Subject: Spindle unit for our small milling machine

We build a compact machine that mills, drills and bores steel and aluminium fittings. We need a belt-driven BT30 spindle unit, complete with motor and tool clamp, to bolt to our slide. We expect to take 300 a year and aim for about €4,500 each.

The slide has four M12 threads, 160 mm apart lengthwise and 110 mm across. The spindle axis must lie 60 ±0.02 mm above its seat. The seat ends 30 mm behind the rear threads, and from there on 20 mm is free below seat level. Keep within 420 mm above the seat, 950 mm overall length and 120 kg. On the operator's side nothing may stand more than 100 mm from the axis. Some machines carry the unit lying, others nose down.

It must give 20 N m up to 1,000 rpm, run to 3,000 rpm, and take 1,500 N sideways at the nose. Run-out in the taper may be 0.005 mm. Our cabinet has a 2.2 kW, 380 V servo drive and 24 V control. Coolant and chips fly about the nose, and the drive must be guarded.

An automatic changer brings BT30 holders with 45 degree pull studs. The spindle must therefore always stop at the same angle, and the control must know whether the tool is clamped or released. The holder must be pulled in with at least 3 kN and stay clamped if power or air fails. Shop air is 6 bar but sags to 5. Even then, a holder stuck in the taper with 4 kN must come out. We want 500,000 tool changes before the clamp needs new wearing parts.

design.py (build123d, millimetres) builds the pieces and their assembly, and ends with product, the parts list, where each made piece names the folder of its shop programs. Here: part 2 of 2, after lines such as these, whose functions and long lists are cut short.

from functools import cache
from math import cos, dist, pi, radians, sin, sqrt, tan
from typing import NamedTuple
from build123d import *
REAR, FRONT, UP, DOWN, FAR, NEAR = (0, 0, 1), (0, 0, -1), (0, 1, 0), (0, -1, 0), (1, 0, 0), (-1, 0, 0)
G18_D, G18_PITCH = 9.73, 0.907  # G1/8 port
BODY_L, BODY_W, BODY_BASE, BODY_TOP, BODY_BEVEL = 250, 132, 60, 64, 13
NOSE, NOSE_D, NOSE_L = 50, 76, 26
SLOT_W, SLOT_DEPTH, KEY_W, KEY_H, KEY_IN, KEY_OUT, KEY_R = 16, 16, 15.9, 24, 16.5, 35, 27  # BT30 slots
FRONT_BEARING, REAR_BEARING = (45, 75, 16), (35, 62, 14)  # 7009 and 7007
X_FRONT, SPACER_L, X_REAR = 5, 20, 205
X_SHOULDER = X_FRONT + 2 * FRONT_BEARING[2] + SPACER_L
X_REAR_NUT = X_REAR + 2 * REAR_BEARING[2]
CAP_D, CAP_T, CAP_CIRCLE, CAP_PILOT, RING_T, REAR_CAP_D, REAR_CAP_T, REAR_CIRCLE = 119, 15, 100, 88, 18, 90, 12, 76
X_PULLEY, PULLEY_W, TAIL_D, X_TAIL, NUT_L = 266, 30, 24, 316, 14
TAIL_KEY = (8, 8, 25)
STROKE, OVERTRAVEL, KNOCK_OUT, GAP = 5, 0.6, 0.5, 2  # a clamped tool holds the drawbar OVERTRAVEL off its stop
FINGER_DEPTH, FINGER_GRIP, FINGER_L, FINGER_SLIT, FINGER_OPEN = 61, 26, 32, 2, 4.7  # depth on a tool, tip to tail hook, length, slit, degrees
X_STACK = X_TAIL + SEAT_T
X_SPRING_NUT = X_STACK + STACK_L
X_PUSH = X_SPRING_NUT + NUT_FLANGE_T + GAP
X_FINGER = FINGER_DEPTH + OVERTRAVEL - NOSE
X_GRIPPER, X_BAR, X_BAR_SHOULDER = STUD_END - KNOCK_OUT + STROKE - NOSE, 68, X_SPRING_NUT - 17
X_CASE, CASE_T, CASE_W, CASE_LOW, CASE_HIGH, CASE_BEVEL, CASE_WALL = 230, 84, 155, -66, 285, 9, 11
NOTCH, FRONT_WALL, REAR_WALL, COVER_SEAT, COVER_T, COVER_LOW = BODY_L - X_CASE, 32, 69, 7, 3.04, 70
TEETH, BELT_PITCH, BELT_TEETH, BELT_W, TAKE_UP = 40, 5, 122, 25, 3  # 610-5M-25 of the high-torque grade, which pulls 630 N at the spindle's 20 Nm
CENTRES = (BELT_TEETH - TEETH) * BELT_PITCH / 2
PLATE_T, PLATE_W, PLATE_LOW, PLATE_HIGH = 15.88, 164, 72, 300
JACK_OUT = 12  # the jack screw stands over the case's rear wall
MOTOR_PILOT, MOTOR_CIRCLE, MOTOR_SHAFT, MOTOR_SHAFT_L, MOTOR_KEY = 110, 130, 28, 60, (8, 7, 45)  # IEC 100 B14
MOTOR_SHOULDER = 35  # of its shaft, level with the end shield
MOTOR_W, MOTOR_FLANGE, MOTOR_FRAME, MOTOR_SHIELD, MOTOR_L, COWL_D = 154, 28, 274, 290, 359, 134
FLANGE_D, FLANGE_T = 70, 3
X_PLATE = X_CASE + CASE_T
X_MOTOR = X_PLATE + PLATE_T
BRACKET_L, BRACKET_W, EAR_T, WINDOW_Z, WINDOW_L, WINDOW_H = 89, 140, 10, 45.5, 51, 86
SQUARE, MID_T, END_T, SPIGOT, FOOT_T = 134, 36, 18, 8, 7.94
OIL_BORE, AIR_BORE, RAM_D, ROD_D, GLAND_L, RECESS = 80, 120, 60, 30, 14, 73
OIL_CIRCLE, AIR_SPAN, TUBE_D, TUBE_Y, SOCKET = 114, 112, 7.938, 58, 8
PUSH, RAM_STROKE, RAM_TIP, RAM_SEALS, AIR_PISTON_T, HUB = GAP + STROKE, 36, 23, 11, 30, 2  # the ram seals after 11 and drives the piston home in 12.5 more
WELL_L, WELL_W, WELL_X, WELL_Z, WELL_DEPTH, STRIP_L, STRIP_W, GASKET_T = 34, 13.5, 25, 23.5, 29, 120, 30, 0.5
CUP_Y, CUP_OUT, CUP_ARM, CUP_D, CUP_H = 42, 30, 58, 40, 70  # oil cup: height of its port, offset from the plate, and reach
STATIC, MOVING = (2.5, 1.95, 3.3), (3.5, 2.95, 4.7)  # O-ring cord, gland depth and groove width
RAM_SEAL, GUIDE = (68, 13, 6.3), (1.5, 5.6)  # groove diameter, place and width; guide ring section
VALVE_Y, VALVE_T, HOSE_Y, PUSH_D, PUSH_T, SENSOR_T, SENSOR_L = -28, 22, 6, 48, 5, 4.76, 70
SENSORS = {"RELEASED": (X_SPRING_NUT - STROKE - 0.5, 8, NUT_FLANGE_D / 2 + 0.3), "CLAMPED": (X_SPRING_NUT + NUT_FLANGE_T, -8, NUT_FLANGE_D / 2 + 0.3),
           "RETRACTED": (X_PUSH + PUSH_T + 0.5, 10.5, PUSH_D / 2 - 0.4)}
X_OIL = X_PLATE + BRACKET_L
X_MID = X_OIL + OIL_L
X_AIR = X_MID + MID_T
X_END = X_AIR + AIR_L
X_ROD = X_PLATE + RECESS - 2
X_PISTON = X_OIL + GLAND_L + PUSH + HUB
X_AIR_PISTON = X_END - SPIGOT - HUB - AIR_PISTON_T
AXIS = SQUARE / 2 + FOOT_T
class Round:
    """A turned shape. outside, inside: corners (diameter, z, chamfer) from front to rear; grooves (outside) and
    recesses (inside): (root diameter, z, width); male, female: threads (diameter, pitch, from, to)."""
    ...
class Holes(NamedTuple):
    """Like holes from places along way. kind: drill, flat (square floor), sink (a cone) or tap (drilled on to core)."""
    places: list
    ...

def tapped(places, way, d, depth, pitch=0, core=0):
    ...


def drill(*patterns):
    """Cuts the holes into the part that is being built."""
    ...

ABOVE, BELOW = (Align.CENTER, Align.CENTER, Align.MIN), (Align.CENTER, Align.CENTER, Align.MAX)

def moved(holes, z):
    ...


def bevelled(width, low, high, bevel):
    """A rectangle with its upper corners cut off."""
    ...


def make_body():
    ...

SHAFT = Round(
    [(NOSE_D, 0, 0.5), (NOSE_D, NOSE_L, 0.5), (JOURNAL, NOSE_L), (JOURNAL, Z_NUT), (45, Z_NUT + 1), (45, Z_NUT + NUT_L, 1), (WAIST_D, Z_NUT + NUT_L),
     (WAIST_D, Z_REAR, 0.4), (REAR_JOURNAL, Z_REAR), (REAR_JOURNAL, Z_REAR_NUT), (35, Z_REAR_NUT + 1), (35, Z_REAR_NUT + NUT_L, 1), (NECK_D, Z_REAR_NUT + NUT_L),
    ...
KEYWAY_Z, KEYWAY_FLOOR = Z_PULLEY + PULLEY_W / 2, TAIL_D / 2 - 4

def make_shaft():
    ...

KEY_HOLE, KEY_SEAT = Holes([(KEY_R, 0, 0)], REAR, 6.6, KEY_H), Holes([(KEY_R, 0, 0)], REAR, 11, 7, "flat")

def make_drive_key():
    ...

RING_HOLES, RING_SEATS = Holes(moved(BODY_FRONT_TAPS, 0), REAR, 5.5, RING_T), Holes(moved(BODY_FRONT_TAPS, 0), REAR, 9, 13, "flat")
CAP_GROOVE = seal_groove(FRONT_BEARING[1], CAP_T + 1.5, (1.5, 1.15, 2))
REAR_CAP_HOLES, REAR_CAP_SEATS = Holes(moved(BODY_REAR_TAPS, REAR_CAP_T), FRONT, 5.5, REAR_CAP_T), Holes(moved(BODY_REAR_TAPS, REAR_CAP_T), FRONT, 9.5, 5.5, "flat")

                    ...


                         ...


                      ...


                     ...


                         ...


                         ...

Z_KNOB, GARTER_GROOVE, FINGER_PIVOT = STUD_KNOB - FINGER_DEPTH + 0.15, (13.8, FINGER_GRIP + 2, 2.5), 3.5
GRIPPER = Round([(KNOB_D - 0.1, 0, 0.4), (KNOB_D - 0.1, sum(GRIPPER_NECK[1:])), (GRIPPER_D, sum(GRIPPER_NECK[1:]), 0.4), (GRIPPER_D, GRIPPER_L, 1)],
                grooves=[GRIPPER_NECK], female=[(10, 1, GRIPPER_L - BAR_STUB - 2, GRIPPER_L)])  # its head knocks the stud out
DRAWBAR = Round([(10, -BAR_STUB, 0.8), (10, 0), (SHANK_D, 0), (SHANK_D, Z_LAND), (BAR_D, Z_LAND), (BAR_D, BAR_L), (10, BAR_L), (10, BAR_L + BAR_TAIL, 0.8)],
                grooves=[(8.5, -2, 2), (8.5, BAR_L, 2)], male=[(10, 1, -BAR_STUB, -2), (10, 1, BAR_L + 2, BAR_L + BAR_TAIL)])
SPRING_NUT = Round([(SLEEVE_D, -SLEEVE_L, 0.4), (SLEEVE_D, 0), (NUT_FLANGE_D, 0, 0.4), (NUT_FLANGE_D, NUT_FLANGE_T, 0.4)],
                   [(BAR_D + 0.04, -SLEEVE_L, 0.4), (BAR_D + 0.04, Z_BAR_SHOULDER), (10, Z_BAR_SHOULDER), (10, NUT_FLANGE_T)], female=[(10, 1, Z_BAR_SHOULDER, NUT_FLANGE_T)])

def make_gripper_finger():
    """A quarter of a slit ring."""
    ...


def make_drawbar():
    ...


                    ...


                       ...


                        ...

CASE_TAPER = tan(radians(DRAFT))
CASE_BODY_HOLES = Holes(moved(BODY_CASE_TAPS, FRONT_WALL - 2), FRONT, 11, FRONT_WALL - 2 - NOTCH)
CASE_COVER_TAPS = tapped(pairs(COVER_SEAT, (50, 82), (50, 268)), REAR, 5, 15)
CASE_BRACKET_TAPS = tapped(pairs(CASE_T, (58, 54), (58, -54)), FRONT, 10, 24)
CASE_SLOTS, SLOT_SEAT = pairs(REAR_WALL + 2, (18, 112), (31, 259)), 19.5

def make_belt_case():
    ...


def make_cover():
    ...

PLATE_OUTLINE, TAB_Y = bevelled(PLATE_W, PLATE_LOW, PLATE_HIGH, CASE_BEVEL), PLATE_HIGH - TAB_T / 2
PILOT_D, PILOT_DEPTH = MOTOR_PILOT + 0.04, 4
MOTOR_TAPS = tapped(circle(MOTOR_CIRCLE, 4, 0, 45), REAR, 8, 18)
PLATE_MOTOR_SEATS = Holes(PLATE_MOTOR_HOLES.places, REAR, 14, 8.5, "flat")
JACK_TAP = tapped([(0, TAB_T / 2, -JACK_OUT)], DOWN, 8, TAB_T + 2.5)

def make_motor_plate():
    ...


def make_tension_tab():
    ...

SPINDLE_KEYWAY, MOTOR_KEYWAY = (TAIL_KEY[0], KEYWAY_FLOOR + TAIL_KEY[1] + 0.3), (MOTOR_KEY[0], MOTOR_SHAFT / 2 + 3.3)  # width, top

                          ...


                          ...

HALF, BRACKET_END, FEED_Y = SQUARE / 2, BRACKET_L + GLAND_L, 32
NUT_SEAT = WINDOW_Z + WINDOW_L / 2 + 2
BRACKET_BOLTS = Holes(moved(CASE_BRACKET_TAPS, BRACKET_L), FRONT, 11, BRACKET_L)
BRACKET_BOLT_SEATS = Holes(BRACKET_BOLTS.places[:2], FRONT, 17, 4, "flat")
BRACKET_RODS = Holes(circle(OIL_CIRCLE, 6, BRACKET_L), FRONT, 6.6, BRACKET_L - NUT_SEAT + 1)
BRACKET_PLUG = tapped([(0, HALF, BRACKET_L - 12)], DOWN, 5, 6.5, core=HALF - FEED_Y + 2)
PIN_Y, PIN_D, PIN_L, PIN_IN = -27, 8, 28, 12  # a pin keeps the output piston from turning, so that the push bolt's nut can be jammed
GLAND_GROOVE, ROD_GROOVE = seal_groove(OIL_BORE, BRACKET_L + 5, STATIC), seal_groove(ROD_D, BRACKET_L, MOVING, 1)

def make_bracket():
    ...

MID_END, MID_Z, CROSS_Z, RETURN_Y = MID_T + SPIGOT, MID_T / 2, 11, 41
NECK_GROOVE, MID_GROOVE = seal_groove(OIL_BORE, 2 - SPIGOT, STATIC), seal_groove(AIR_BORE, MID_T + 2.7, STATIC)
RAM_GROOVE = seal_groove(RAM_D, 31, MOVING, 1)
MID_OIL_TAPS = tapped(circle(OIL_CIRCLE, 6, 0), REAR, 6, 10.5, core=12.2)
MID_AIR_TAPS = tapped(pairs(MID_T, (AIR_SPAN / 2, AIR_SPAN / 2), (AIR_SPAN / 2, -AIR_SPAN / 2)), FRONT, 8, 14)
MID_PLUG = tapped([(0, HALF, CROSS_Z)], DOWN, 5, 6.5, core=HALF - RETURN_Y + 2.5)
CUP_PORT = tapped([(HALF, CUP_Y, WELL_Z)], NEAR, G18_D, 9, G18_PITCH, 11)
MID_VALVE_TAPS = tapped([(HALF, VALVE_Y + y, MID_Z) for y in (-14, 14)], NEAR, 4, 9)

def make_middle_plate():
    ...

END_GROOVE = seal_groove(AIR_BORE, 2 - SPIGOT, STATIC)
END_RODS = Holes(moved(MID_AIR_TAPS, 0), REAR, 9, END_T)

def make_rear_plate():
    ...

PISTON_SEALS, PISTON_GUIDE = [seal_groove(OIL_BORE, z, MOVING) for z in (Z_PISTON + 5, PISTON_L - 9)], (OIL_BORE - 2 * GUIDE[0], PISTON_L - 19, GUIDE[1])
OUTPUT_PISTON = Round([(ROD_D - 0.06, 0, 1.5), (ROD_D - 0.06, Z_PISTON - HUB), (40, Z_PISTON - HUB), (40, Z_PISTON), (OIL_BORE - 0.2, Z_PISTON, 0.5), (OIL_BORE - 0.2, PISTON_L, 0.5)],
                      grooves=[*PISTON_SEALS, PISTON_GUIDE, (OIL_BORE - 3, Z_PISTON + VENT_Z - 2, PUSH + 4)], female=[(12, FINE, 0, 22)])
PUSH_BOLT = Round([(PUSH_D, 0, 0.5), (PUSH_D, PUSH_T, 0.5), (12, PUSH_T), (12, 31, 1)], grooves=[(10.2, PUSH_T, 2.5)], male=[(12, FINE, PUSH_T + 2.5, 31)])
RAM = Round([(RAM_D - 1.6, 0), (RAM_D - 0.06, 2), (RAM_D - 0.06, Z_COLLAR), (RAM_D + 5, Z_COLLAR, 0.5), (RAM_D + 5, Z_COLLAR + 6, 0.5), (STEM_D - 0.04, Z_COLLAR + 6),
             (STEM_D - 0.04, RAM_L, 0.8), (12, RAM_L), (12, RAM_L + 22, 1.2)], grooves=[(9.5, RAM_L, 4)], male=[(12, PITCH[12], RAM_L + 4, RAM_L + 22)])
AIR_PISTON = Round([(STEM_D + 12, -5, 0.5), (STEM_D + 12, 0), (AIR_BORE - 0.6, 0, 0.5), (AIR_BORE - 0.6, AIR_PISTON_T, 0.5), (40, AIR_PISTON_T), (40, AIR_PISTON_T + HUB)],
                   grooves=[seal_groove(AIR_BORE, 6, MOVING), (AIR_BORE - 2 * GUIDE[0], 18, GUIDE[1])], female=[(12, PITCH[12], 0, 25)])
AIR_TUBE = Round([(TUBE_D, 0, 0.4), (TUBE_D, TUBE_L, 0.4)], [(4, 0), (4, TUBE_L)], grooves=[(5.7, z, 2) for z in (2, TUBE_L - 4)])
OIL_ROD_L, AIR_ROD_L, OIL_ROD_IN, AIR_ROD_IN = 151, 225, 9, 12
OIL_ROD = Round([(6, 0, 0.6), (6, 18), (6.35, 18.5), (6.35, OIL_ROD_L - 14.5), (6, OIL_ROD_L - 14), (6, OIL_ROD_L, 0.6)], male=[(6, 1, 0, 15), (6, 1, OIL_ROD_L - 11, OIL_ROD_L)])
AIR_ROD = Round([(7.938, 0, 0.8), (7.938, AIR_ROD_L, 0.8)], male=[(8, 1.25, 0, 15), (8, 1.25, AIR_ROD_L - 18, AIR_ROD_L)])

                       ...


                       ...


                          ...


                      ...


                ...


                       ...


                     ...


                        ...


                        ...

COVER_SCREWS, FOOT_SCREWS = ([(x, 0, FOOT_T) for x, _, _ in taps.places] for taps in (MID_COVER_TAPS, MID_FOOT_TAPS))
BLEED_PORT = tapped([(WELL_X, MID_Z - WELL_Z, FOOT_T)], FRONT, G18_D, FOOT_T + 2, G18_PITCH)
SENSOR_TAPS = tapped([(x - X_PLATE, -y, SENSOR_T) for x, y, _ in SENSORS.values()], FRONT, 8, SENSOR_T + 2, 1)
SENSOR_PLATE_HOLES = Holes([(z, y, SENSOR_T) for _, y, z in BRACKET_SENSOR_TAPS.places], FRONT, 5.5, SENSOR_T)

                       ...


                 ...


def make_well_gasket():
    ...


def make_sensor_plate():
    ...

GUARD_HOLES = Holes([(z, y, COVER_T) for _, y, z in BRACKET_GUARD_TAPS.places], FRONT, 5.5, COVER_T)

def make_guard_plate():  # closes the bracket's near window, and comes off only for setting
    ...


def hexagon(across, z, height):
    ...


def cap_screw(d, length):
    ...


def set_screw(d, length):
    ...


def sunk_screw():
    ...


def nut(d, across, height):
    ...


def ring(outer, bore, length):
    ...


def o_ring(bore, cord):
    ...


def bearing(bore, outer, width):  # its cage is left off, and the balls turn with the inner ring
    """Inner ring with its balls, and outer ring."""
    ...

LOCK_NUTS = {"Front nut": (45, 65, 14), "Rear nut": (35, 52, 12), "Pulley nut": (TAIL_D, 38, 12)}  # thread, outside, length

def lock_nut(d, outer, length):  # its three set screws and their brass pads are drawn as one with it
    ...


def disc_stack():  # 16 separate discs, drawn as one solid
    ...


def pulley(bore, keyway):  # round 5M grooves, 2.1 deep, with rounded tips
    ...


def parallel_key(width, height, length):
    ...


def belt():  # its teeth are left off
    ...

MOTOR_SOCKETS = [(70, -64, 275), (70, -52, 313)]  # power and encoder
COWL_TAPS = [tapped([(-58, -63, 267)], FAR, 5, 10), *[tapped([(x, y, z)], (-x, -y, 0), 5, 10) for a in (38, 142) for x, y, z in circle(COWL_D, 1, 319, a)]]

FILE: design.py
def motor():
    half = MOTOR_W / 2
    with BuildPart() as frame:
        for z, end, width, corner in ((0, MOTOR_FLANGE, MOTOR_W, 10), (MOTOR_FRAME, MOTOR_SHIELD, MOTOR_W + 2, 29)):
            with BuildSketch(Plane.XY.offset(z)) as shield:
                Rectangle(width, width)
                chamfer(shield.vertices(), corner)
            extrude(amount=end - z)
        with BuildSketch(Plane.XY.offset(MOTOR_FLANGE)):
            Rectangle(MOTOR_W - 2, MOTOR_W - 2)
            with GridLocations(MOTOR_W + 12, MOTOR_W + 12, 2, 2):
                Circle(36, mode=Mode.SUBTRACT)
            for turn in range(0, 360, 90):
                with Locations(*[Rot(0, 0, turn) * Pos(half - 1, side * y) for y in (27, 34, 42) for side in (-1, 1)]):
                    Rectangle(4, 2.5, mode=Mode.SUBTRACT)
        extrude(amount=MOTOR_FRAME - MOTOR_FLANGE)
        add(Round([(COWL_D, MOTOR_SHIELD), (COWL_D, MOTOR_L, 3)]).solid())
        for d in range(40, COWL_D - 14, 16):  # fan grille
            add(Pos(0, 0, MOTOR_L - 3) * ring(d + 8, d, 3), mode=Mode.SUBTRACT)
        with BuildSketch(Plane.XY.offset(260)):  # terminal box
            Polygon(*[(x, -y) for x, y in bevelled(116, 40, 88, 10)], align=None)
        extrude(amount=42)
        with Locations((0, -52, 302)):  # fan and encoder terminals
            Box(116, 24, 24, align=ABOVE)
        with Locations(*[Plane(p, z_dir=FAR) for p in MOTOR_SOCKETS]):
            Cylinder(11, 20, align=BELOW)
        Cylinder(MOTOR_PILOT / 2, PILOT_DEPTH - 0.5, align=BELOW)
        drill(MOTOR_TAPS, *COWL_TAPS, Holes([(0, 0, 0)], FRONT, 70, PILOT_DEPTH), Holes([(0, 0, 0)], REAR, MOTOR_SHOULDER + 0.1, 60 - PILOT_DEPTH))
    return frame.part


MOTOR_END_TAP = tapped([(0, 0, -MOTOR_SHAFT_L)], REAR, 10, 22)


def motor_shaft():
    with BuildPart() as shaft:
        add(Round([(MOTOR_SHAFT, -MOTOR_SHAFT_L, 1), (MOTOR_SHAFT, 0), (MOTOR_SHOULDER, 0), (MOTOR_SHOULDER, 60 - PILOT_DEPTH)]).solid())
        add(Pos(MOTOR_SHAFT / 2 - 4, 0, 2 + MOTOR_KEY[2] / 2 - MOTOR_SHAFT_L) * parallel_key(*MOTOR_KEY))
        drill(MOTOR_END_TAP)
    return shaft.part


def ram_seal():
    d, _, width = RAM_SEAL
    return Round([(d, 0), (d, width - 0.5)], [(d - 2.4, 0), (RAM_D + 4, 3), (RAM_D + 2.4, 0), (RAM_D - 0.1, 0), (RAM_D - 0.1, width - 0.5)]).solid()


@cache
def pan_screw():
    with BuildPart() as screw:
        add(Round([(5, -8, 0.5), (5, 0), (9.5, 0), (9.5, 1.7), (5.7, 3.7)]).solid())
        with Locations((0, 0, 3.7)):
            for turn in (0, 90):
                Box(4.4, 1, 4, rotation=(0, 0, turn), mode=Mode.SUBTRACT)
    return screw.part


VALVE_HOLES = Holes([(VALVE_T, y - VALVE_Y, 0) for _, y, _ in MID_VALVE_TAPS.places], NEAR, 4.5, VALVE_T)
VALVE_HOSE, VALVE_SOCKET, VALVE_INLET = (VALVE_T / 2, HOSE_Y - VALVE_Y, 42), (VALVE_T + 10, 0, 58), (VALVE_T + 18, 0, 0)


def valve():  # its origin is the return port on its mounting face, which its spring feeds when there is no current
    with BuildPart() as unit:
        for width, z, length in ((44, -32, 66), (30, 34, 45)):
            with Locations((0, 0, z)):
                Box(VALVE_T, width, length, align=(Align.MIN, Align.CENTER, Align.MIN))
        with Locations(Plane((VALVE_T / 2, 0, 22), z_dir=UP)):
            Cylinder(7, VALVE_HOSE[1] + 7.5, align=ABOVE)
        with Locations(VALVE_HOSE):
            Cylinder(6.5, 20, align=BELOW)
        with Locations(*[Plane((VALVE_T, 0, z), z_dir=FAR) for z in (-18, 0, 18)]):  # supply between two silencers
            Cylinder(7, 18, align=ABOVE)
        with Locations(Plane(VALVE_SOCKET, z_dir=FAR)):
            Cylinder(6, 10, align=BELOW)
        drill(VALVE_HOLES, Holes([(0, 0, 0)], FAR, 7, 12), Holes([(0, 0, 0)], FAR, 11.6, 1.15), Holes([VALVE_INLET], NEAR, 8, 16))
    return unit.part


ELBOW_MOUTH = (-20, 0, VALVE_T / 2 + 1)


def elbow():
    with BuildPart() as fitting:
        add(Round([(G18_D, -6.5), (G18_D, 0), (14, 0), (14, ELBOW_MOUTH[2] + 7.5, 2)]).solid())
        with Locations(Plane(ELBOW_MOUTH, z_dir=FAR)):
            Cylinder(6.5, 20, align=ABOVE)
        drill(Holes([(0, 0, -6.5)], REAR, 6, 22), Holes([ELBOW_MOUTH], FAR, 5.5, 20))
    return fitting.part


# The oil cup stands on a pipe from a banjo, so that it can be turned upright when the head is mounted nose down
CUP_BOSS, BANJO_BOSS, PIPE_IN = CUP_D / 2 + 10, 17, 7
PIPE_L = CUP_ARM - CUP_BOSS - BANJO_BOSS + 2 * PIPE_IN
BANJO_TAP, CUP_TAP = Holes([(-BANJO_BOSS, 0, CUP_OUT)], FAR, G18_D, PIPE_IN + 2, pitch=G18_PITCH), Holes([(CUP_BOSS, 0, 0)], NEAR, G18_D, PIPE_IN + 2, pitch=G18_PITCH)


def banjo():
    with BuildPart() as fitting:
        add(Round([(G18_D, -6.5), (G18_D, 0), (16, 0), (16, CUP_OUT + 8)]).solid())
        add(hexagon(14, CUP_OUT + 8, 4))
        with Locations(*BANJO_TAP.seats()):
            Cylinder(7, BANJO_BOSS, align=BELOW)
        drill(BANJO_TAP, Holes(BANJO_TAP.places, FAR, 6, BANJO_BOSS), Holes([(0, 0, -6.5)], REAR, 6, CUP_OUT + 10))
    return fitting.part


def oil_cup():  # its lid is drawn as one with it
    with BuildPart() as cup:
        add(Round([(CUP_D, -8, 2), (CUP_D, CUP_H - 8, 2)]).solid())
        with Locations(*CUP_TAP.seats()):
            Cylinder(7, CUP_BOSS, align=BELOW)
        drill(Holes([(0, 0, -5)], REAR, CUP_D - 4, CUP_H - 6), Holes([(0, 0, 0)], REAR, 1.5, CUP_H), CUP_TAP, Holes(CUP_TAP.places, NEAR, 6, CUP_BOSS))
    return cup.part


def at(x, y=0, z=0):
    """The place of a piece whose origin lies at x on the spindle's axis, or y beside and z above it."""
    return Plane((x, y, AXIS + z), x_dir=(0, 1, 0), z_dir=(1, 0, 0)).location


def on(place, holes, lift=0):
    return [place * seat for seat in holes.seats(lift)]


def point(place, p):
    return list((place * Pos(p)).position)


def names(name, *numbers):
    return [f"{name}-{n}" for n in (numbers if len(numbers) > 1 else range(1, numbers[0] + 1))]


def put(what, way=None, travel=40, **more):
    return {"put": [what] if isinstance(what, str) else what, **({"from": way, "travel": travel} if way else {}), **more}


def made(material, finish, shape=None, holes=()):
    return {"material": material, "finish": finish, "threads": (shape.threads() if shape else []) + taps(*holes)}


def bought(name, finish="steel", **more):
    return {"bought": name, "finish": finish, **more}


def thread(male, d, pitch, start, end):
    return {"male": male, "d": d, "pitch": pitch, "from": list(start), "to": list(end)}


def taps(*patterns):
    return [thread(False, h.d, h.pitch, p, Vector(p) + Vector(h.way).normalized() * h.depth) for h in patterns for p in h.places]


def lead(name, unit, plug, mouth, kind, cores):
    """A cable from a unit's socket on the far side, on to the machine's cabinet."""
    x, y, z = mouth
    length, plug_length = 45, {"M8": 30, "M12": 40, "M23": 64}[plug.split()[0]]
    return {"name": name, "ends": {"unit": {"on": unit, "by": plug, "at": [x, y, z], "out": [0, 1, 0], "row": [1, 0, 0]},
                                   "cabinet": {"by": "open", "at": [x, y + plug_length + length, z], "out": [0, -1, 0]}},
            "runs": [["unit", length, "cabinet"]],
            "cables": [{"kind": kind, "from": "unit", "to": "cabinet", "cores": [[net, pin, pin, colour, amps] for net, pin, colour, amps in cores]}]}


if __name__ == "__main__":
    shaft, case, plate, bracket, middle, end = at(-NOSE), at(X_CASE), at(X_PLATE), at(X_PLATE), at(X_MID), at(X_END)
    sealing_ring, tab, drive = at(-CAP_T - RING_T), at(X_PLATE, 0, TAB_Y), at(X_MOTOR, 0, CENTRES)
    keys = [at(SLOT_DEPTH - KEY_H - NOSE) * Rot(0, 0, a) for a in (0, 180)]
    fronts = [at(X_FRONT), at(X_SHOULDER - FRONT_BEARING[2])]
    rears = [at(X_REAR), at(X_REAR + REAR_BEARING[2])]
    front_nut, rear_nut, pulley_nut, spring_nut = at(X_SHOULDER), at(X_REAR_NUT), at(X_PULLEY + PULLEY_W), at(X_SPRING_NUT)
    fingers = [at(X_FINGER) * Rot(0, 0, a) for a in range(0, 360, 90)]
    gasket = Pos(X_MID + MID_Z, 0, AXIS + HALF) * Rot(0, 0, 90)
    well_cover, foot = gasket * Pos(0, 0, GASKET_T), Pos(X_MID + MID_Z, 0, AXIS - HALF) * Rot(180, 0, 90)
    sensor_plate = Plane((X_PLATE, BRACKET_W / 2, AXIS), x_dir=(1, 0, 0), z_dir=(0, 1, 0)).location
    guard_plate = Plane((X_PLATE, -BRACKET_W / 2, AXIS), x_dir=(1, 0, 0), z_dir=(0, -1, 0)).location
    sensors = [p * Pos(0, 0, SENSOR_L + tip - BRACKET_W / 2 - SENSOR_T) for p, (_, _, tip) in zip(on(sensor_plate, SENSOR_TAPS), SENSORS.values())]
    valve_place = middle * Pos(HALF, VALVE_Y, MID_Z)
    elbow_place = Plane((X_END + END_T / 2, HALF, AXIS + HOSE_Y), x_dir=(1, 0, 0), z_dir=(0, 1, 0)).location
    banjo_place = Plane((X_MID + WELL_Z, HALF, AXIS + CUP_Y), x_dir=(1, 0, 0), z_dir=(0, 1, 0)).location
    cup_place = Pos(X_MID + WELL_Z - CUP_ARM, HALF + CUP_OUT, AXIS + CUP_Y)
    cowl_screws = [on(drive, holes)[0] for holes in COWL_TAPS]
    plate_screws = Holes(CASE_SLOTS, REAR, 9, 0)
    bolts, studs = on(bracket, BRACKET_BOLT_SEATS, -BRACKET_BOLT_SEATS.depth), on(bracket, BRACKET_BOLTS)[2:]
    rod_nuts, rod_end_nuts = Holes(moved(BRACKET_RODS, NUT_SEAT), REAR, 6, 0), Holes(moved(END_RODS, END_T), FRONT, 8, 0)

    def seated(x, groove):
        return at(x + groove[1] + groove[2] / 2)

    assembly = Compound(children=[
        at(0) * make_body(),  # Body-1
        shaft * make_shaft(),  # Shaft-1
        *[p * make_drive_key() for p in keys],  # Drive key
        *[on(p, KEY_SEAT, -KEY_SEAT.depth)[0] * cap_screw(6, 25) for p in keys],  # Key screw
        sealing_ring * make_sealing_ring(),  # Sealing ring-1
        at(NOSE_L - NOSE) * make_flinger(),  # Flinger-1
        at(-CAP_T) * make_front_cap(),  # Front cap-1
        seated(-CAP_T, CAP_GROOVE) * o_ring(72, 1.5),  # Cap O-ring-1
        *[p * cap_screw(5, 30) for p in on(sealing_ring, RING_SEATS, -RING_SEATS.depth)],  # Front cap screw
        *[p * bearing(*FRONT_BEARING)[0] for p in fronts],  # Front bearing inner
        *[p * bearing(*FRONT_BEARING)[1] for p in fronts],  # Front bearing outer
        at(X_FRONT + FRONT_BEARING[2]) * make_inner_spacer(),  # Inner spacer-1
        at(X_FRONT + FRONT_BEARING[2]) * make_outer_spacer(),  # Outer spacer-1
        front_nut * lock_nut(*LOCK_NUTS["Front nut"]),  # Front nut-1
        *[p * bearing(*REAR_BEARING)[0] for p in rears],  # Rear bearing inner
        *[p * bearing(*REAR_BEARING)[1] for p in rears],  # Rear bearing outer
        rear_nut * lock_nut(*LOCK_NUTS["Rear nut"]),  # Rear nut-1
        at(BODY_L) * make_rear_cap(),  # Rear cap-1
        *[p * cap_screw(5, 16) for p in on(at(BODY_L), REAR_CAP_SEATS, -REAR_CAP_SEATS.depth)],  # Rear cap screw
        shaft * Pos(KEYWAY_FLOOR, 0, KEYWAY_Z) * parallel_key(*TAIL_KEY),  # Pulley key-1
        at(X_PULLEY) * pulley(TAIL_D, SPINDLE_KEYWAY),  # Spindle pulley-1
        pulley_nut * lock_nut(*LOCK_NUTS["Pulley nut"]),  # Pulley nut-1
        at(X_GRIPPER) * make_gripper(),  # Gripper-1
        *[p * make_gripper_finger() for p in fingers],  # Gripper finger
        seated(X_FINGER, GARTER_GROOVE) * o_ring(GARTER_GROOVE[0] - 0.6, 1.5),  # Garter spring-1
        at(X_BAR) * make_drawbar(),  # Drawbar-1
        at(X_TAIL) * make_spring_seat(),  # Spring seat-1
        at(X_STACK) * disc_stack(),  # Disc spring stack-1
        spring_nut * make_spring_nut(),  # Spring nut-1
        case * make_belt_case(),  # Belt case-1
        *[p * cap_screw(10, 30) for p in on(case, CASE_BODY_HOLES)],  # Case screw
        at(X_CASE + COVER_SEAT - COVER_T) * make_cover(),  # Cover-1
        *[p * cap_screw(5, 12) for p in on(case, CASE_COVER_TAPS, COVER_T)],  # Cover screw
        plate * make_motor_plate(),  # Motor plate-1
        *[p * ring(16, 8.4, 1.6) for p in on(case, plate_screws)],  # Plate washer
        *[p * cap_screw(8, 30) for p in on(case, plate_screws, 1.6)],  # Plate screw
        tab * make_tension_tab(),  # Tension tab-1
        on(tab, JACK_TAP, CASE_HIGH - (JACK_OUT - 3.4) * CASE_TAPER + 16 - PLATE_HIGH)[0] * set_screw(8, 16),  # Jack screw-1
        drive * motor(),  # Motor-1
        drive * motor_shaft(),  # Motor shaft-1
        *[p * pan_screw() for p in cowl_screws],  # Cowl screw
        *[p * cap_screw(8, 20) for p in on(plate, PLATE_MOTOR_SEATS, -PLATE_MOTOR_SEATS.depth)],  # Motor screw
        at(X_PULLEY + PULLEY_W, 0, CENTRES) * make_pulley_spacer(),  # Pulley spacer-1
        at(X_PULLEY, 0, CENTRES) * pulley(MOTOR_SHAFT + 0.02, MOTOR_KEYWAY),  # Motor pulley-1
        at(X_PULLEY, 0, CENTRES) * make_pulley_washer(),  # Pulley washer-1
        at(X_PULLEY - FLANGE_T, 0, CENTRES) * Rot(180, 0, 0) * cap_screw(10, 25),  # Pulley screw-1
        at(X_PULLEY + (PULLEY_W - BELT_W) / 2) * belt(),  # Belt-1
        bracket * make_bracket(),  # Bracket-1
        *[p * cap_screw(10, 100) for p in bolts],  # Bracket screw
        *[p * Pos(0, 0, 30) * Round([(10, -140, 0.6), (10, 0, 0.6)]).solid() for p in studs],  # Bracket stud
        *[p * ring(20, 10.5, 2) for p in studs],  # Stud washer
        *[p * Pos(0, 0, 2) * nut(10, 16, 8.4) for p in studs],  # Stud nut
        seated(X_PLATE, ROD_GROOVE) * o_ring(29, MOVING[0]),  # Rod O-ring-1
        seated(X_PLATE, GLAND_GROOVE) * o_ring(76, STATIC[0]),  # Gland O-ring-1
        at(X_ROD) * make_output_piston(),  # Output piston-1
        seated(X_ROD, PISTON_GUIDE) * Pos(0, 0, -2.7) * ring(OIL_BORE - 0.06, OIL_BORE - 2 * GUIDE[0], 5.4),  # Oil guide ring-1
        *[seated(X_ROD, g) * o_ring(74, MOVING[0]) for g in PISTON_SEALS],  # Oil piston O-ring
        at(X_PISTON + PIN_IN - PIN_L, 0, PIN_Y) * Round([(PIN_D, 0, 0.8), (PIN_D, PIN_L, 0.8)]).solid(),  # Piston pin-1
        at(X_PUSH) * make_push_bolt(),  # Push bolt-1
        at(X_ROD - 6) * nut(12, 18, 6),  # Push bolt nut-1
        at(X_OIL) * make_oil_barrel(),  # Oil barrel-1
        at(X_OIL - SOCKET + 0.5, 0, TUBE_Y) * make_air_tube(),  # Air tube-1
        *[seated(X_OIL - SOCKET + 0.5, g) * Pos(0, TUBE_Y) * o_ring(5.5, 1.5) for g in AIR_TUBE.grooves],  # Tube O-ring
        middle * make_middle_plate(),  # Middle plate-1
        seated(X_MID, NECK_GROOVE) * o_ring(76, STATIC[0]),  # Neck O-ring-1
        middle * Pos(0, 0, RAM_SEAL[1] + 0.25) * ram_seal(),  # Ram seal-1
        seated(X_MID, RAM_GROOVE) * o_ring(59, MOVING[0]),  # Ram O-ring-1
        *[p * set_screw(5, 5) for p in on(bracket, BRACKET_PLUG, -0.2) + on(middle, MID_PLUG, -0.2)],  # Plug
        *[at(X_MID + OIL_ROD_IN - OIL_ROD_L, y, z) * make_oil_tie_rod() for y, z, _ in MID_OIL_TAPS.places],  # Oil tie rod
        *[p * nut(6, 10, 5.2) for p in on(bracket, rod_nuts)],  # Oil rod nut
        at(X_MID + RAM_TIP) * make_ram(),  # Ram-1
        at(X_AIR_PISTON) * make_air_piston(),  # Air piston-1
        seated(X_AIR_PISTON, AIR_PISTON.grooves[0]) * o_ring(114, MOVING[0]),  # Air piston O-ring-1
        seated(X_AIR_PISTON, AIR_PISTON.grooves[1]) * Pos(0, 0, -2.7) * ring(AIR_BORE - 0.06, AIR_BORE - 2 * GUIDE[0], 5.4),  # Air guide ring-1
        at(X_AIR) * make_air_barrel(),  # Air barrel-1
        *[seated(x, g) * o_ring(116, STATIC[0]) for x, g in ((X_MID, MID_GROOVE), (X_END, END_GROOVE))],  # Barrel O-ring
        end * make_rear_plate(),  # Rear plate-1
        *[at(X_AIR - AIR_ROD_IN, y, z) * make_air_tie_rod() for y, z, _ in MID_AIR_TAPS.places],  # Air tie rod
        *[p * nut(8, 13, 6.8) for p in on(end, rod_end_nuts)],  # Air rod nut
        gasket * make_well_gasket(),  # Well gasket-1
        well_cover * make_well_cover(),  # Well cover-1
        on(well_cover, BLEED_PORT)[0] * set_screw(G18_D, 7),  # Bleed plug-1
        banjo_place * banjo(),  # Cup banjo-1
        on(banjo_place, BANJO_TAP, -PIPE_IN)[0] * ring(G18_D, 6, PIPE_L),  # Cup pipe-1
        cup_place * oil_cup(),  # Oil cup-1
        foot * make_foot(),  # Foot-1
        *[place * Pos(p) * sunk_screw() for place, spots in ((well_cover, COVER_SCREWS), (foot, FOOT_SCREWS)) for p in spots],  # Strip screw
        valve_place * valve(),  # Valve-1
        valve_place * Plane((0.575, 0, 0), z_dir=FAR).location * o_ring(8.5, 1.5),  # Valve O-ring-1
        *[p * cap_screw(4, 30) for p in on(valve_place, VALVE_HOLES)],  # Valve screw
        elbow_place * elbow(),  # Elbow-1
        sensor_plate * make_sensor_plate(),  # Sensor plate-1
        *[p * cap_screw(5, 12) for p in on(sensor_plate, SENSOR_PLATE_HOLES)],  # Sensor plate screw
        *[p * Round([(8, -SENSOR_L), (8, 0)]).solid() for p in sensors],  # Sensor
        *[p * nut(8, 13, 4) for p in on(sensor_plate, SENSOR_TAPS)],  # Sensor nut
        guard_plate * make_guard_plate(),  # Guard plate-1
        *[p * cap_screw(5, 12) for p in on(guard_plate, GUARD_HOLES)],  # Guard screw
    ])

    CREAM, BLACK, DARK = "#e8e3d3 paint", "#1e1e1e paint", "blackened steel"
    IRON, DUCTILE, C45, ALLOY, CASED, MILD, ALU = "cast iron", "ductile iron", "steel C45", "alloy steel 42CrMo4", "case-hardening steel 20MnCr5", "mild steel S235", "aluminium 6061-T6"
    shop_made = {
        "Body": made(IRON, CREAM), "Shaft": made(CASED, "steel", SHAFT), "Drive key": made(CASED, "steel"),
        "Sealing ring": made(C45, DARK), "Flinger": made(C45, DARK), "Front cap": made(C45, DARK), "Rear cap": made(C45, DARK),
        "Inner spacer": made("bearing steel 100Cr6", "steel"), "Outer spacer": made("bearing steel 100Cr6", "steel"),
        "Gripper": made(ALLOY, "steel", GRIPPER), "Gripper finger": made(ALLOY, "steel"), "Drawbar": made(ALLOY, "steel", DRAWBAR),
        "Spring seat": made(ALLOY, DARK), "Spring nut": made(ALLOY, DARK, SPRING_NUT),
        "Belt case": made(IRON, CREAM, holes=[CASE_BRACKET_TAPS]), "Cover": made(MILD, CREAM), "Motor plate": made(MILD, BLACK), "Tension tab": made(MILD, BLACK),
        "Pulley spacer": made(C45, DARK), "Pulley washer": made(C45, DARK),
        "Bracket": made(IRON, BLACK), "Oil barrel": made("structural steel S355", CREAM), "Output piston": made(C45, "chrome", OUTPUT_PISTON),
        "Push bolt": made(ALLOY, DARK, PUSH_BOLT), "Air tube": made("stainless steel 304", "stainless steel"), "Middle plate": made(DUCTILE, BLACK, holes=[CUP_PORT]),
        "Ram": made(C45, "chrome", RAM), "Air piston": made(ALU, "aluminium", AIR_PISTON), "Air barrel": made(ALU, "#a9a9ac anodised aluminium"),
        "Rear plate": made(MILD, BLACK), "Oil tie rod": made(ALLOY, "zinc steel", OIL_ROD), "Air tie rod": made(C45, "zinc steel", AIR_ROD),
        "Well gasket": made("card", "dark grey"),  # oil-proof gasket paper
        "Well cover": made(MILD, BLACK), "Foot": made(MILD, "zinc steel"), "Sensor plate": made(MILD, BLACK, holes=[SENSOR_TAPS]),
        "Guard plate": made(MILD, BLACK)}
    screws = {"Key screw": "M6x25", "Front cap screw": "M5x30", "Rear cap screw": "M5x16", "Case screw": "M10x30", "Plate screw": "M8x30",
              "Motor screw": "M8x20", "Pulley screw": "M10x25", "Bracket screw": "M10x100", "Valve screw": "M4x30", "Sensor plate screw": "M5x12",
              "Guard screw": "M5x12"}
    o_rings = {"Cap": "72x1.5", "Rod": "29x3.5", "Gland": "76x2.5", "Oil piston": "74x3.5", "Tube": "5.5x1.5", "Neck": "76x2.5", "Ram": "59x3.5", "Air piston": "114x3.5",
               "Barrel": "116x2.5", "Valve": "8.5x1.5"}
    front_bearing = bought("angular contact ball bearing 7009 AC P4, 45 x 75 x 16, greased, paired back to back", material="bearing steel 100Cr6")
    rear_bearing = bought("angular contact ball bearing 7007 AC P4, 35 x 62 x 14, greased, paired back to back", material="bearing steel 100Cr6")
    servo = "asynchronous servo motor 380 V 2.2 kW 4.9 A, 28 Nm, 4000 rpm, with encoder, fan and thermal protector, flange IEC 100 B14"
    AHEAD, BEHIND, OVER, UNDER, BEYOND, HITHER = [-1, 0, 0], [1, 0, 0], [0, 0, 1], [0, 0, -1], [0, 1, 0], [0, -1, 0]
    centre = [0, 0, AXIS]

    product = {
        "name": "Belt-driven BT30 spindle unit",
        "yearly": 300,
        "pieces": {
            **{name: {"folder": name.lower().replace(" ", "_"), **piece} for name, piece in shop_made.items()},
            **{name: bought(f"ISO4762 {size}", DARK) for name, size in screws.items()},
            **{f"{name} O-ring": bought(f"ORING {size}", "black rubber", material="rubber NBR") for name, size in o_rings.items()},
            "Cover screw": bought("ISO4762 M5x12"), "Cowl screw": bought("ISO7045 M5x8", "zinc steel"), "Strip screw": bought("ISO10642 M5x16", DARK),
            **{name: bought(f"precision lock nut M{d}x1.5, {outer} x {length}, locked by three set screws on brass pads", DARK, material=C45,
                            threads=[thread(False, d, 1.5, (0, 0, 0), (0, 0, length))]) for name, (d, outer, length) in LOCK_NUTS.items()},
            **{f"{name} pulley": bought(f"timing pulley 40-5M-25, bored {bore} H7 with keyway 8", DARK, material=C45) for name, bore in (("Spindle", TAIL_D), ("Motor", MOTOR_SHAFT))},
            "Jack screw": bought("ISO4026 M8x16", DARK), "Plug": bought("ISO4026 M5x5", DARK), "Piston pin": bought("ISO2338 8x28"),
            "Plate washer": bought("ISO7089 M8"), "Push bolt nut": bought("ISO4035 M12x1.25"),
            "Bracket stud": bought("ROD M10x140", "zinc steel"), "Stud washer": bought("ISO7089 M10", "zinc steel"), "Stud nut": bought("ISO4032 M10", "zinc steel"),
            "Oil rod nut": bought("ISO4032 M6", "zinc steel"), "Air rod nut": bought("ISO4032 M8", "zinc steel"), "Sensor nut": bought("ISO4035 M8x1"),
            "Garter spring": bought("garter spring 1.5, free bore 11", material="spring steel", flexible=True),
            "Pulley key": bought("parallel key 8 x 8 x 25", material=C45),
            "Front bearing inner": front_bearing, "Front bearing outer": front_bearing, "Rear bearing inner": rear_bearing, "Rear bearing outer": rear_bearing,
            "Disc spring stack": bought("disc spring stack, 16 discs 50 x 20.4 x 2 in series, free length 56", DARK, material="spring steel"),
            "Belt": bought("high-torque timing belt 610-5M-25", "black rubber", material="rubber CR"),
            "Motor": bought(servo, "#262626 paint", grams=32000, threads=taps(MOTOR_TAPS, *COWL_TAPS)), "Motor shaft": bought(servo, threads=taps(MOTOR_END_TAP)),
            "Ram seal": bought("rod seal U-cup 60 x 68 x 5.8", "blue rubber", material="rubber PU"),
            # the guide rings are drawn without their slanted split
            "Oil guide ring": bought("split guide ring 80 x 77 x 5.4", "brown plastic", material="PTFE", flexible=True),
            "Air guide ring": bought("split guide ring 120 x 117 x 5.4", "brown plastic", material="PTFE", flexible=True),
            "Bleed plug": bought("socket plug G1/8", DARK, threads=[thread(True, G18_D, G18_PITCH, (0, 0, 0), (0, 0, -7))]),
            "Cup banjo": bought("banjo elbow G1/8 with sealing washers", "nickel", material="brass C360", threads=[thread(True, G18_D, G18_PITCH, (0, 0, 0), (0, 0, -6.5)), *taps(BANJO_TAP)]),
            "Cup pipe": bought(f"pipe nipple G1/8 x {PIPE_L:g}", "nickel", material="brass C360",
                               threads=[thread(True, G18_D, G18_PITCH, (0, 0, z), (0, 0, z + PIPE_IN + 2)) for z in (0, PIPE_L - PIPE_IN - 2)]),
            "Oil cup": bought("clear oil cup 60 ml with vented lid, side port G1/8", "clear", material="PA6", threads=taps(CUP_TAP)),
            "Valve": bought("5/2 solenoid valve 24 V 3 W, flange mounted, with push-in fittings 8 and silencers", "aluminium", grams=280),
            "Elbow": bought("push-in elbow G1/8 for hose 8", "nickel", material="brass C360", threads=[thread(True, G18_D, G18_PITCH, (0, 0, 0), (0, 0, -6.5))]),
            "Sensor": bought("inductive proximity sensor M8x1, 24 V PNP, 3 mm, flush", "nickel", grams=20, threads=[thread(True, 8, 1, (0, 0, -8), (0, 0, -SENSOR_L))])},
        "bodies": {
            "frame": ["Body-1"],
            "spindle": ["Shaft-1", "Flinger-1", "Inner spacer-1", "Front nut-1", "Rear nut-1", "Pulley key-1", "Spindle pulley-1", "Pulley nut-1", "Spring seat-1",
                        "Disc spring stack-1", *names("Drive key", 2), *names("Key screw", 2), *names("Front bearing inner", 2), *names("Rear bearing inner", 2)],
            "drawbar": ["Drawbar-1", "Gripper-1", "Garter spring-1", "Spring nut-1"],
            **{f"finger {n}": [f"Gripper finger-{n}"] for n in range(1, 5)},
            "rotor": ["Motor shaft-1", "Pulley spacer-1", "Motor pulley-1", "Pulley washer-1", "Pulley screw-1"],
            "pusher": ["Output piston-1", "Oil guide ring-1", *names("Oil piston O-ring", 2), "Piston pin-1", "Push bolt-1", "Push bolt nut-1"],
            "ram": ["Ram-1", "Air piston-1", "Air piston O-ring-1", "Air guide ring-1"]},
        "joins": [*[[ring_name, "Shaft-1", "press"] for ring_name in names("Front bearing inner", 2) + names("Rear bearing inner", 2)],
                  ["Tension tab-1", "Motor plate-1", "weld"],  # arc welded through and ground flush; its bevels are left off
                  ["Piston pin-1", "Output piston-1", "press"],
                  # anaerobic compound locks these threads, and seals the plugs and the pipe
                  ["Gripper-1", "Drawbar-1", "glue"], ["Spring nut-1", "Drawbar-1", "glue"], ["Air piston-1", "Ram-1", "glue"], ["Pulley screw-1", "Motor shaft-1", "glue"],
                  ["Plug-1", "Bracket-1", "glue"], ["Plug-2", "Middle plate-1", "glue"], ["Cup pipe-1", "Cup banjo-1", "glue"], ["Cup pipe-1", "Oil cup-1", "glue"]],
        "joints": [
            {"name": "motor", "type": "hinge", "on": "frame", "moves": "rotor", "at": [X_MOTOR, 0, AXIS + CENTRES], "axis": BEHIND},
            {"name": "spindle", "type": "hinge", "on": "frame", "moves": "spindle", "at": centre, "axis": BEHIND},
            {"name": "ram", "type": "slide", "on": "frame", "moves": "ram", "at": [X_AIR, 0, AXIS], "axis": AHEAD, "range": [0, RAM_STROKE], "holds_by": "load"},
            {"name": "push", "type": "slide", "on": "frame", "moves": "pusher", "at": [X_OIL, 0, AXIS], "axis": AHEAD, "range": [0, PUSH], "holds_by": "load"},
            # 0 is the drawbar's place without a tool; a clamped tool holds it 0.6 off that stop
            {"name": "release", "type": "slide", "on": "spindle", "moves": "drawbar", "at": centre, "axis": AHEAD, "range": [0, STROKE]},
            *[{"name": f"finger {n}", "type": "hinge", "on": "drawbar", "moves": f"finger {n}", "at": point(p, (FINGER_PIVOT, 0, FINGER_GRIP)),
               "axis": list(-p.y_axis.direction), "range": [0, FINGER_OPEN]} for n, p in enumerate(fingers, 1)]],
        # the ram's collar meets its stop only if oil is lost; else the oil halts it at 23.5
        "stops": [{"joint": "ram", "at": 0, "between": ["Air piston-1", "Rear plate-1"]}, {"joint": "ram", "at": RAM_STROKE, "between": ["Ram-1", "Middle plate-1"]},
                  {"joint": "push", "at": 0, "between": ["Output piston-1", "Middle plate-1"]}, {"joint": "push", "at": PUSH, "between": ["Output piston-1", "Bracket-1"]},
                  {"joint": "release", "at": 0, "between": ["Gripper-1", "Shaft-1"]}],
        "couples": [{"follows": "spindle", "drive": "motor", "between": ["Spindle pulley-1", "Motor pulley-1"], "belt": "Belt-1"}],
        "followers": [{"joint": "release", "between": ["Spring nut-1", "Push bolt-1"], "toward": -1},
                      *[{"joint": f"finger {n}", "between": [f"Gripper finger-{n}", "Shaft-1"], "toward": 1} for n in range(1, 5)]],
        "springs": [{"copy": "Disc spring stack-1", "from": ["spindle", [X_STACK, 0, AXIS]], "to": ["drawbar", [X_SPRING_NUT, 0, AXIS]]}],
        "order": [
            put("Body-1"),
            {"group": "spindle", "steps": [
                put("Shaft-1"), *[put(n, BEHIND, 360) for n in (
                    "Sealing ring-1", "Flinger-1", "Front cap-1", "Cap O-ring-1", ["Front bearing inner-1", "Front bearing outer-1"], "Inner spacer-1", "Outer spacer-1",
                    ["Front bearing inner-2", "Front bearing outer-2"], "Front nut-1", ["Rear bearing inner-1", "Rear bearing outer-1"],
                    ["Rear bearing inner-2", "Rear bearing outer-2"], "Rear nut-1")]]},
            put("@spindle", AHEAD, 330), put(names("Front cap screw", 6), AHEAD), put("Rear cap-1", BEHIND, 80), put(names("Rear cap screw", 4), BEHIND),
            put(names("Drive key", 2), AHEAD), put(names("Key screw", 2), AHEAD),
            put("Pulley key-1", BEYOND), put("Spindle pulley-1", BEHIND, 60), put("Pulley nut-1", BEHIND),
            {"group": "drawbar", "steps": [put("Drawbar-1"), put("Gripper-1", AHEAD), *[put(f"Gripper finger-{n}", list(p.x_axis.direction), 10) for n, p in enumerate(fingers, 1)],
                                           put("Garter spring-1", in_place="opened")]},
            put("@drawbar", AHEAD, 440), put("Spring seat-1", BEHIND, 70), put("Disc spring stack-1", BEHIND, 70), put("Spring nut-1", BEHIND, 60),
            put("Belt case-1", BEHIND, 160), put(names("Case screw", 4), BEHIND, 70),
            {"group": "motor", "steps": [
                {"group": "plate", "steps": [put("Motor plate-1"), put("Tension tab-1", AHEAD)]},
                put(["Motor-1", "Motor shaft-1"]), *[put(f"Cowl screw-{n}", list(p.z_axis.direction), 15) for n, p in enumerate(cowl_screws, 1)],
                put("@plate", AHEAD, 70), put(names("Motor screw", 4), AHEAD),
                put("Pulley spacer-1", AHEAD, 70), put("Motor pulley-1", AHEAD)]},
            put("@motor", BEHIND, 90), put(names("Plate washer", 4), AHEAD, 80), put(names("Plate screw", 4), AHEAD, 110), put("Belt-1", in_place="threaded"),
            put("Pulley washer-1", AHEAD, 50), put("Pulley screw-1", AHEAD, 60), put("Jack screw-1", OVER), put("Cover-1", AHEAD), put(names("Cover screw", 4), AHEAD),

            {"group": "cylinder", "steps": [
                put("Bracket-1"), put("Plug-1", OVER), put(["Rod O-ring-1", "Gland O-ring-1"], BEHIND),
                {"group": "piston", "steps": [
                    put("Output piston-1"), put("Piston pin-1", AHEAD, 50), put("Oil piston O-ring-1", AHEAD), put("Oil guide ring-1", in_place="opened"), put("Oil piston O-ring-2", BEHIND)]},
                put("@piston", BEHIND, 50),
                {"group": "bolt", "steps": [put("Push bolt-1"), put("Push bolt nut-1", BEHIND)]},
                put("@bolt", AHEAD, 100), put("Oil barrel-1", BEHIND, 120),
                {"group": "tube", "steps": [put("Air tube-1"), put("Tube O-ring-1", AHEAD, 10), put("Tube O-ring-2", BEHIND, 10)]},
                put("@tube", BEHIND, 130),
                {"group": "middle", "steps": [
                    put("Middle plate-1"), put(["Neck O-ring-1", "Ram seal-1"], AHEAD), put(["Ram O-ring-1", "Barrel O-ring-1"], BEHIND), put(names("Oil tie rod", 6), AHEAD)]},
                put("@middle", BEHIND, 160), put(names("Oil rod nut", 6), AHEAD, 80),
                {"group": "ram", "steps": [put("Ram-1"), put("Air piston-1", BEHIND), put("Air piston O-ring-1", AHEAD), put("Air guide ring-1", in_place="opened")]},
                put("@ram", BEHIND), put("Air barrel-1", BEHIND, 190), put(names("Air tie rod", 4), BEHIND),
                {"group": "end", "steps": [put("Rear plate-1"), put("Barrel O-ring-2", AHEAD), put("Elbow-1", BEYOND)]},
                put("@end", BEHIND), put(names("Air rod nut", 4), BEHIND), put("Plug-2", OVER),
                put("Well gasket-1", OVER), put("Well cover-1", OVER), put(names("Strip screw", 2), OVER), put("Bleed plug-1", OVER),
                put("Foot-1", UNDER), put(names("Strip screw", 3, 4), UNDER), put("Valve O-ring-1", BEYOND), put("Valve-1", BEYOND), put(names("Valve screw", 2), BEYOND)]},
            put(names("Bracket stud", 2), BEHIND), put("@cylinder", BEHIND, 130), put(names("Stud washer", 2), BEHIND), put(names("Stud nut", 2), BEHIND),
            put(names("Bracket screw", 2), path=[[105, 0, 0], [0, 0, 30]]),
            {"group": "cup", "steps": [put("Cup banjo-1"), put("Cup pipe-1", AHEAD), put("Oil cup-1", AHEAD)]}, put("@cup", BEYOND),
            put("Sensor plate-1", BEYOND), put(names("Sensor plate screw", 2), BEYOND), put(names("Sensor", 3), BEYOND, 70), put(names("Sensor nut", 3), BEYOND),
            put("Guard plate-1", HITHER), put(names("Guard screw", 2), HITHER)],
        "harnesses": [
            lead("Motor power", "Motor-1", "M23 6", point(drive, MOTOR_SOCKETS[0]), "6x1.5 screened cable",
                 [("U", "1", "black", 4.9), ("V", "2", "brown", 4.9), ("W", "4", "grey", 4.9), ("PE", "3", "green-yellow", 0),
                  ("FAN L", "5", "red", 0.3), ("FAN N", "6", "blue", 0.3)]),
            lead("Encoder", "Motor-1", "M23 12", point(drive, MOTOR_SOCKETS[1]), "10x0.25 screened cable",
                 [(net, str(pin), colour, 0.1) for pin, (net, colour) in enumerate(zip(
                     "+5V 0V A /A B /B Z /Z T1 T2".split(), "red blue green yellow grey pink white brown black violet".split()), 1)]),
            lead("Valve coil", "Valve-1", "M12 4", point(valve_place, VALVE_SOCKET), "2x0.5 cable", [("RELEASE", "4", "black", 0.13), ("0V", "3", "blue", 0.13)]),
            *[lead(f"{net.title()} sensor", f"Sensor-{n}", "M8 3", list(p.position), "3x0.25 cable", [("+24V", "1", "brown", 0.1), ("0V", "3", "blue", 0.1), (net, "4", "black", 0.05)])
              for n, (net, p) in enumerate(zip(SENSORS, sensors), 1)],
            {"name": "Air supply", "ends": {"valve": {"on": "Valve-1", "by": "fitting", "at": point(valve_place, VALVE_INLET), "out": BEYOND},
                                            "regulator": {"by": "open", "at": point(valve_place * Pos(60, 0, 0), VALVE_INLET), "out": [0, -1, 0]}},
             "runs": [["valve", 60, "regulator"]], "cables": [{"kind": "PU hose", "d": 8, "from": "valve", "to": "regulator"}]},
            {"name": "Release air", "ends": {"valve": {"on": "Valve-1", "by": "fitting", "at": point(valve_place, VALVE_HOSE), "out": BEHIND},
                                             "cylinder": {"on": "Elbow-1", "by": "fitting", "at": point(elbow_place, ELBOW_MOUTH), "out": AHEAD}},
             "runs": [["valve", 155, "cylinder"]], "cables": [{"kind": "PU hose", "d": 8, "from": "valve", "to": "cylinder"}]}],
        "spec": {
            "volts": 380, "watts": 2200,
            "mates": [["Shaft-1", "BT30 spindle", [-NOSE, 0, AXIS], AHEAD]],
            "work": [{"drive": "push", "by": "fluid", "out": "release", "travel": STROKE, "newtons": 4600, "rated": 12000}],
            "flows": [{"of": "air", "bar": 6, "in": [X_END + END_T / 2, HALF - 10, AXIS + HOSE_Y], "out": [X_END - SPIGOT - HUB / 2, 0, AXIS + 40], "bore": 6},
                      {"of": "air", "bar": 6, "in": [X_MID + MID_Z, HALF - 3, AXIS + VALVE_Y], "out": [X_PISTON - PUSH / 2, FEED_Y, AXIS], "bore": 3.5},
                      {"of": "mineral oil", "bar": 24, "in": [X_MID - 5, 0, AXIS], "out": point(cup_place, (0, 0, 10)), "open": {"ram": 0}, "shut": {"ram": 20}}],
            "loads": [{"joint": "spindle", "newton_metres": 20}, {"on": "Shaft-1", "newtons": 1500, "way": [0, 1, 0], "at": [-NOSE, 0, AXIS]},
                      {"in": "Oil barrel-1", "bar": 24}, {"in": "Air barrel-1", "bar": 6}]},
        "show": [{"move": {"motor": -1080}, "seconds": 3}, {"move": {"ram": RAM_SEALS}, "seconds": 0.3}, {"move": {"ram": RAM_SEALS + PUSH * (OIL_BORE / RAM_D) ** 2, "push": PUSH}, "seconds": 1.2},
                 {"move": {"ram": RAM_SEALS, "push": 0}, "seconds": 1.2}, {"move": {"ram": 0}, "seconds": 0.3}],
        "fills": [{"in": "Middle plate-1", "of": "mineral oil", "litres": 0.12}, {"in": "Oil cup-1", "of": "mineral oil", "litres": 0.025}],  # the cup takes 31 ml more at each stroke
        "stands": False, "mounted": ["Body-1"], "part_of": "milling machine",
    }
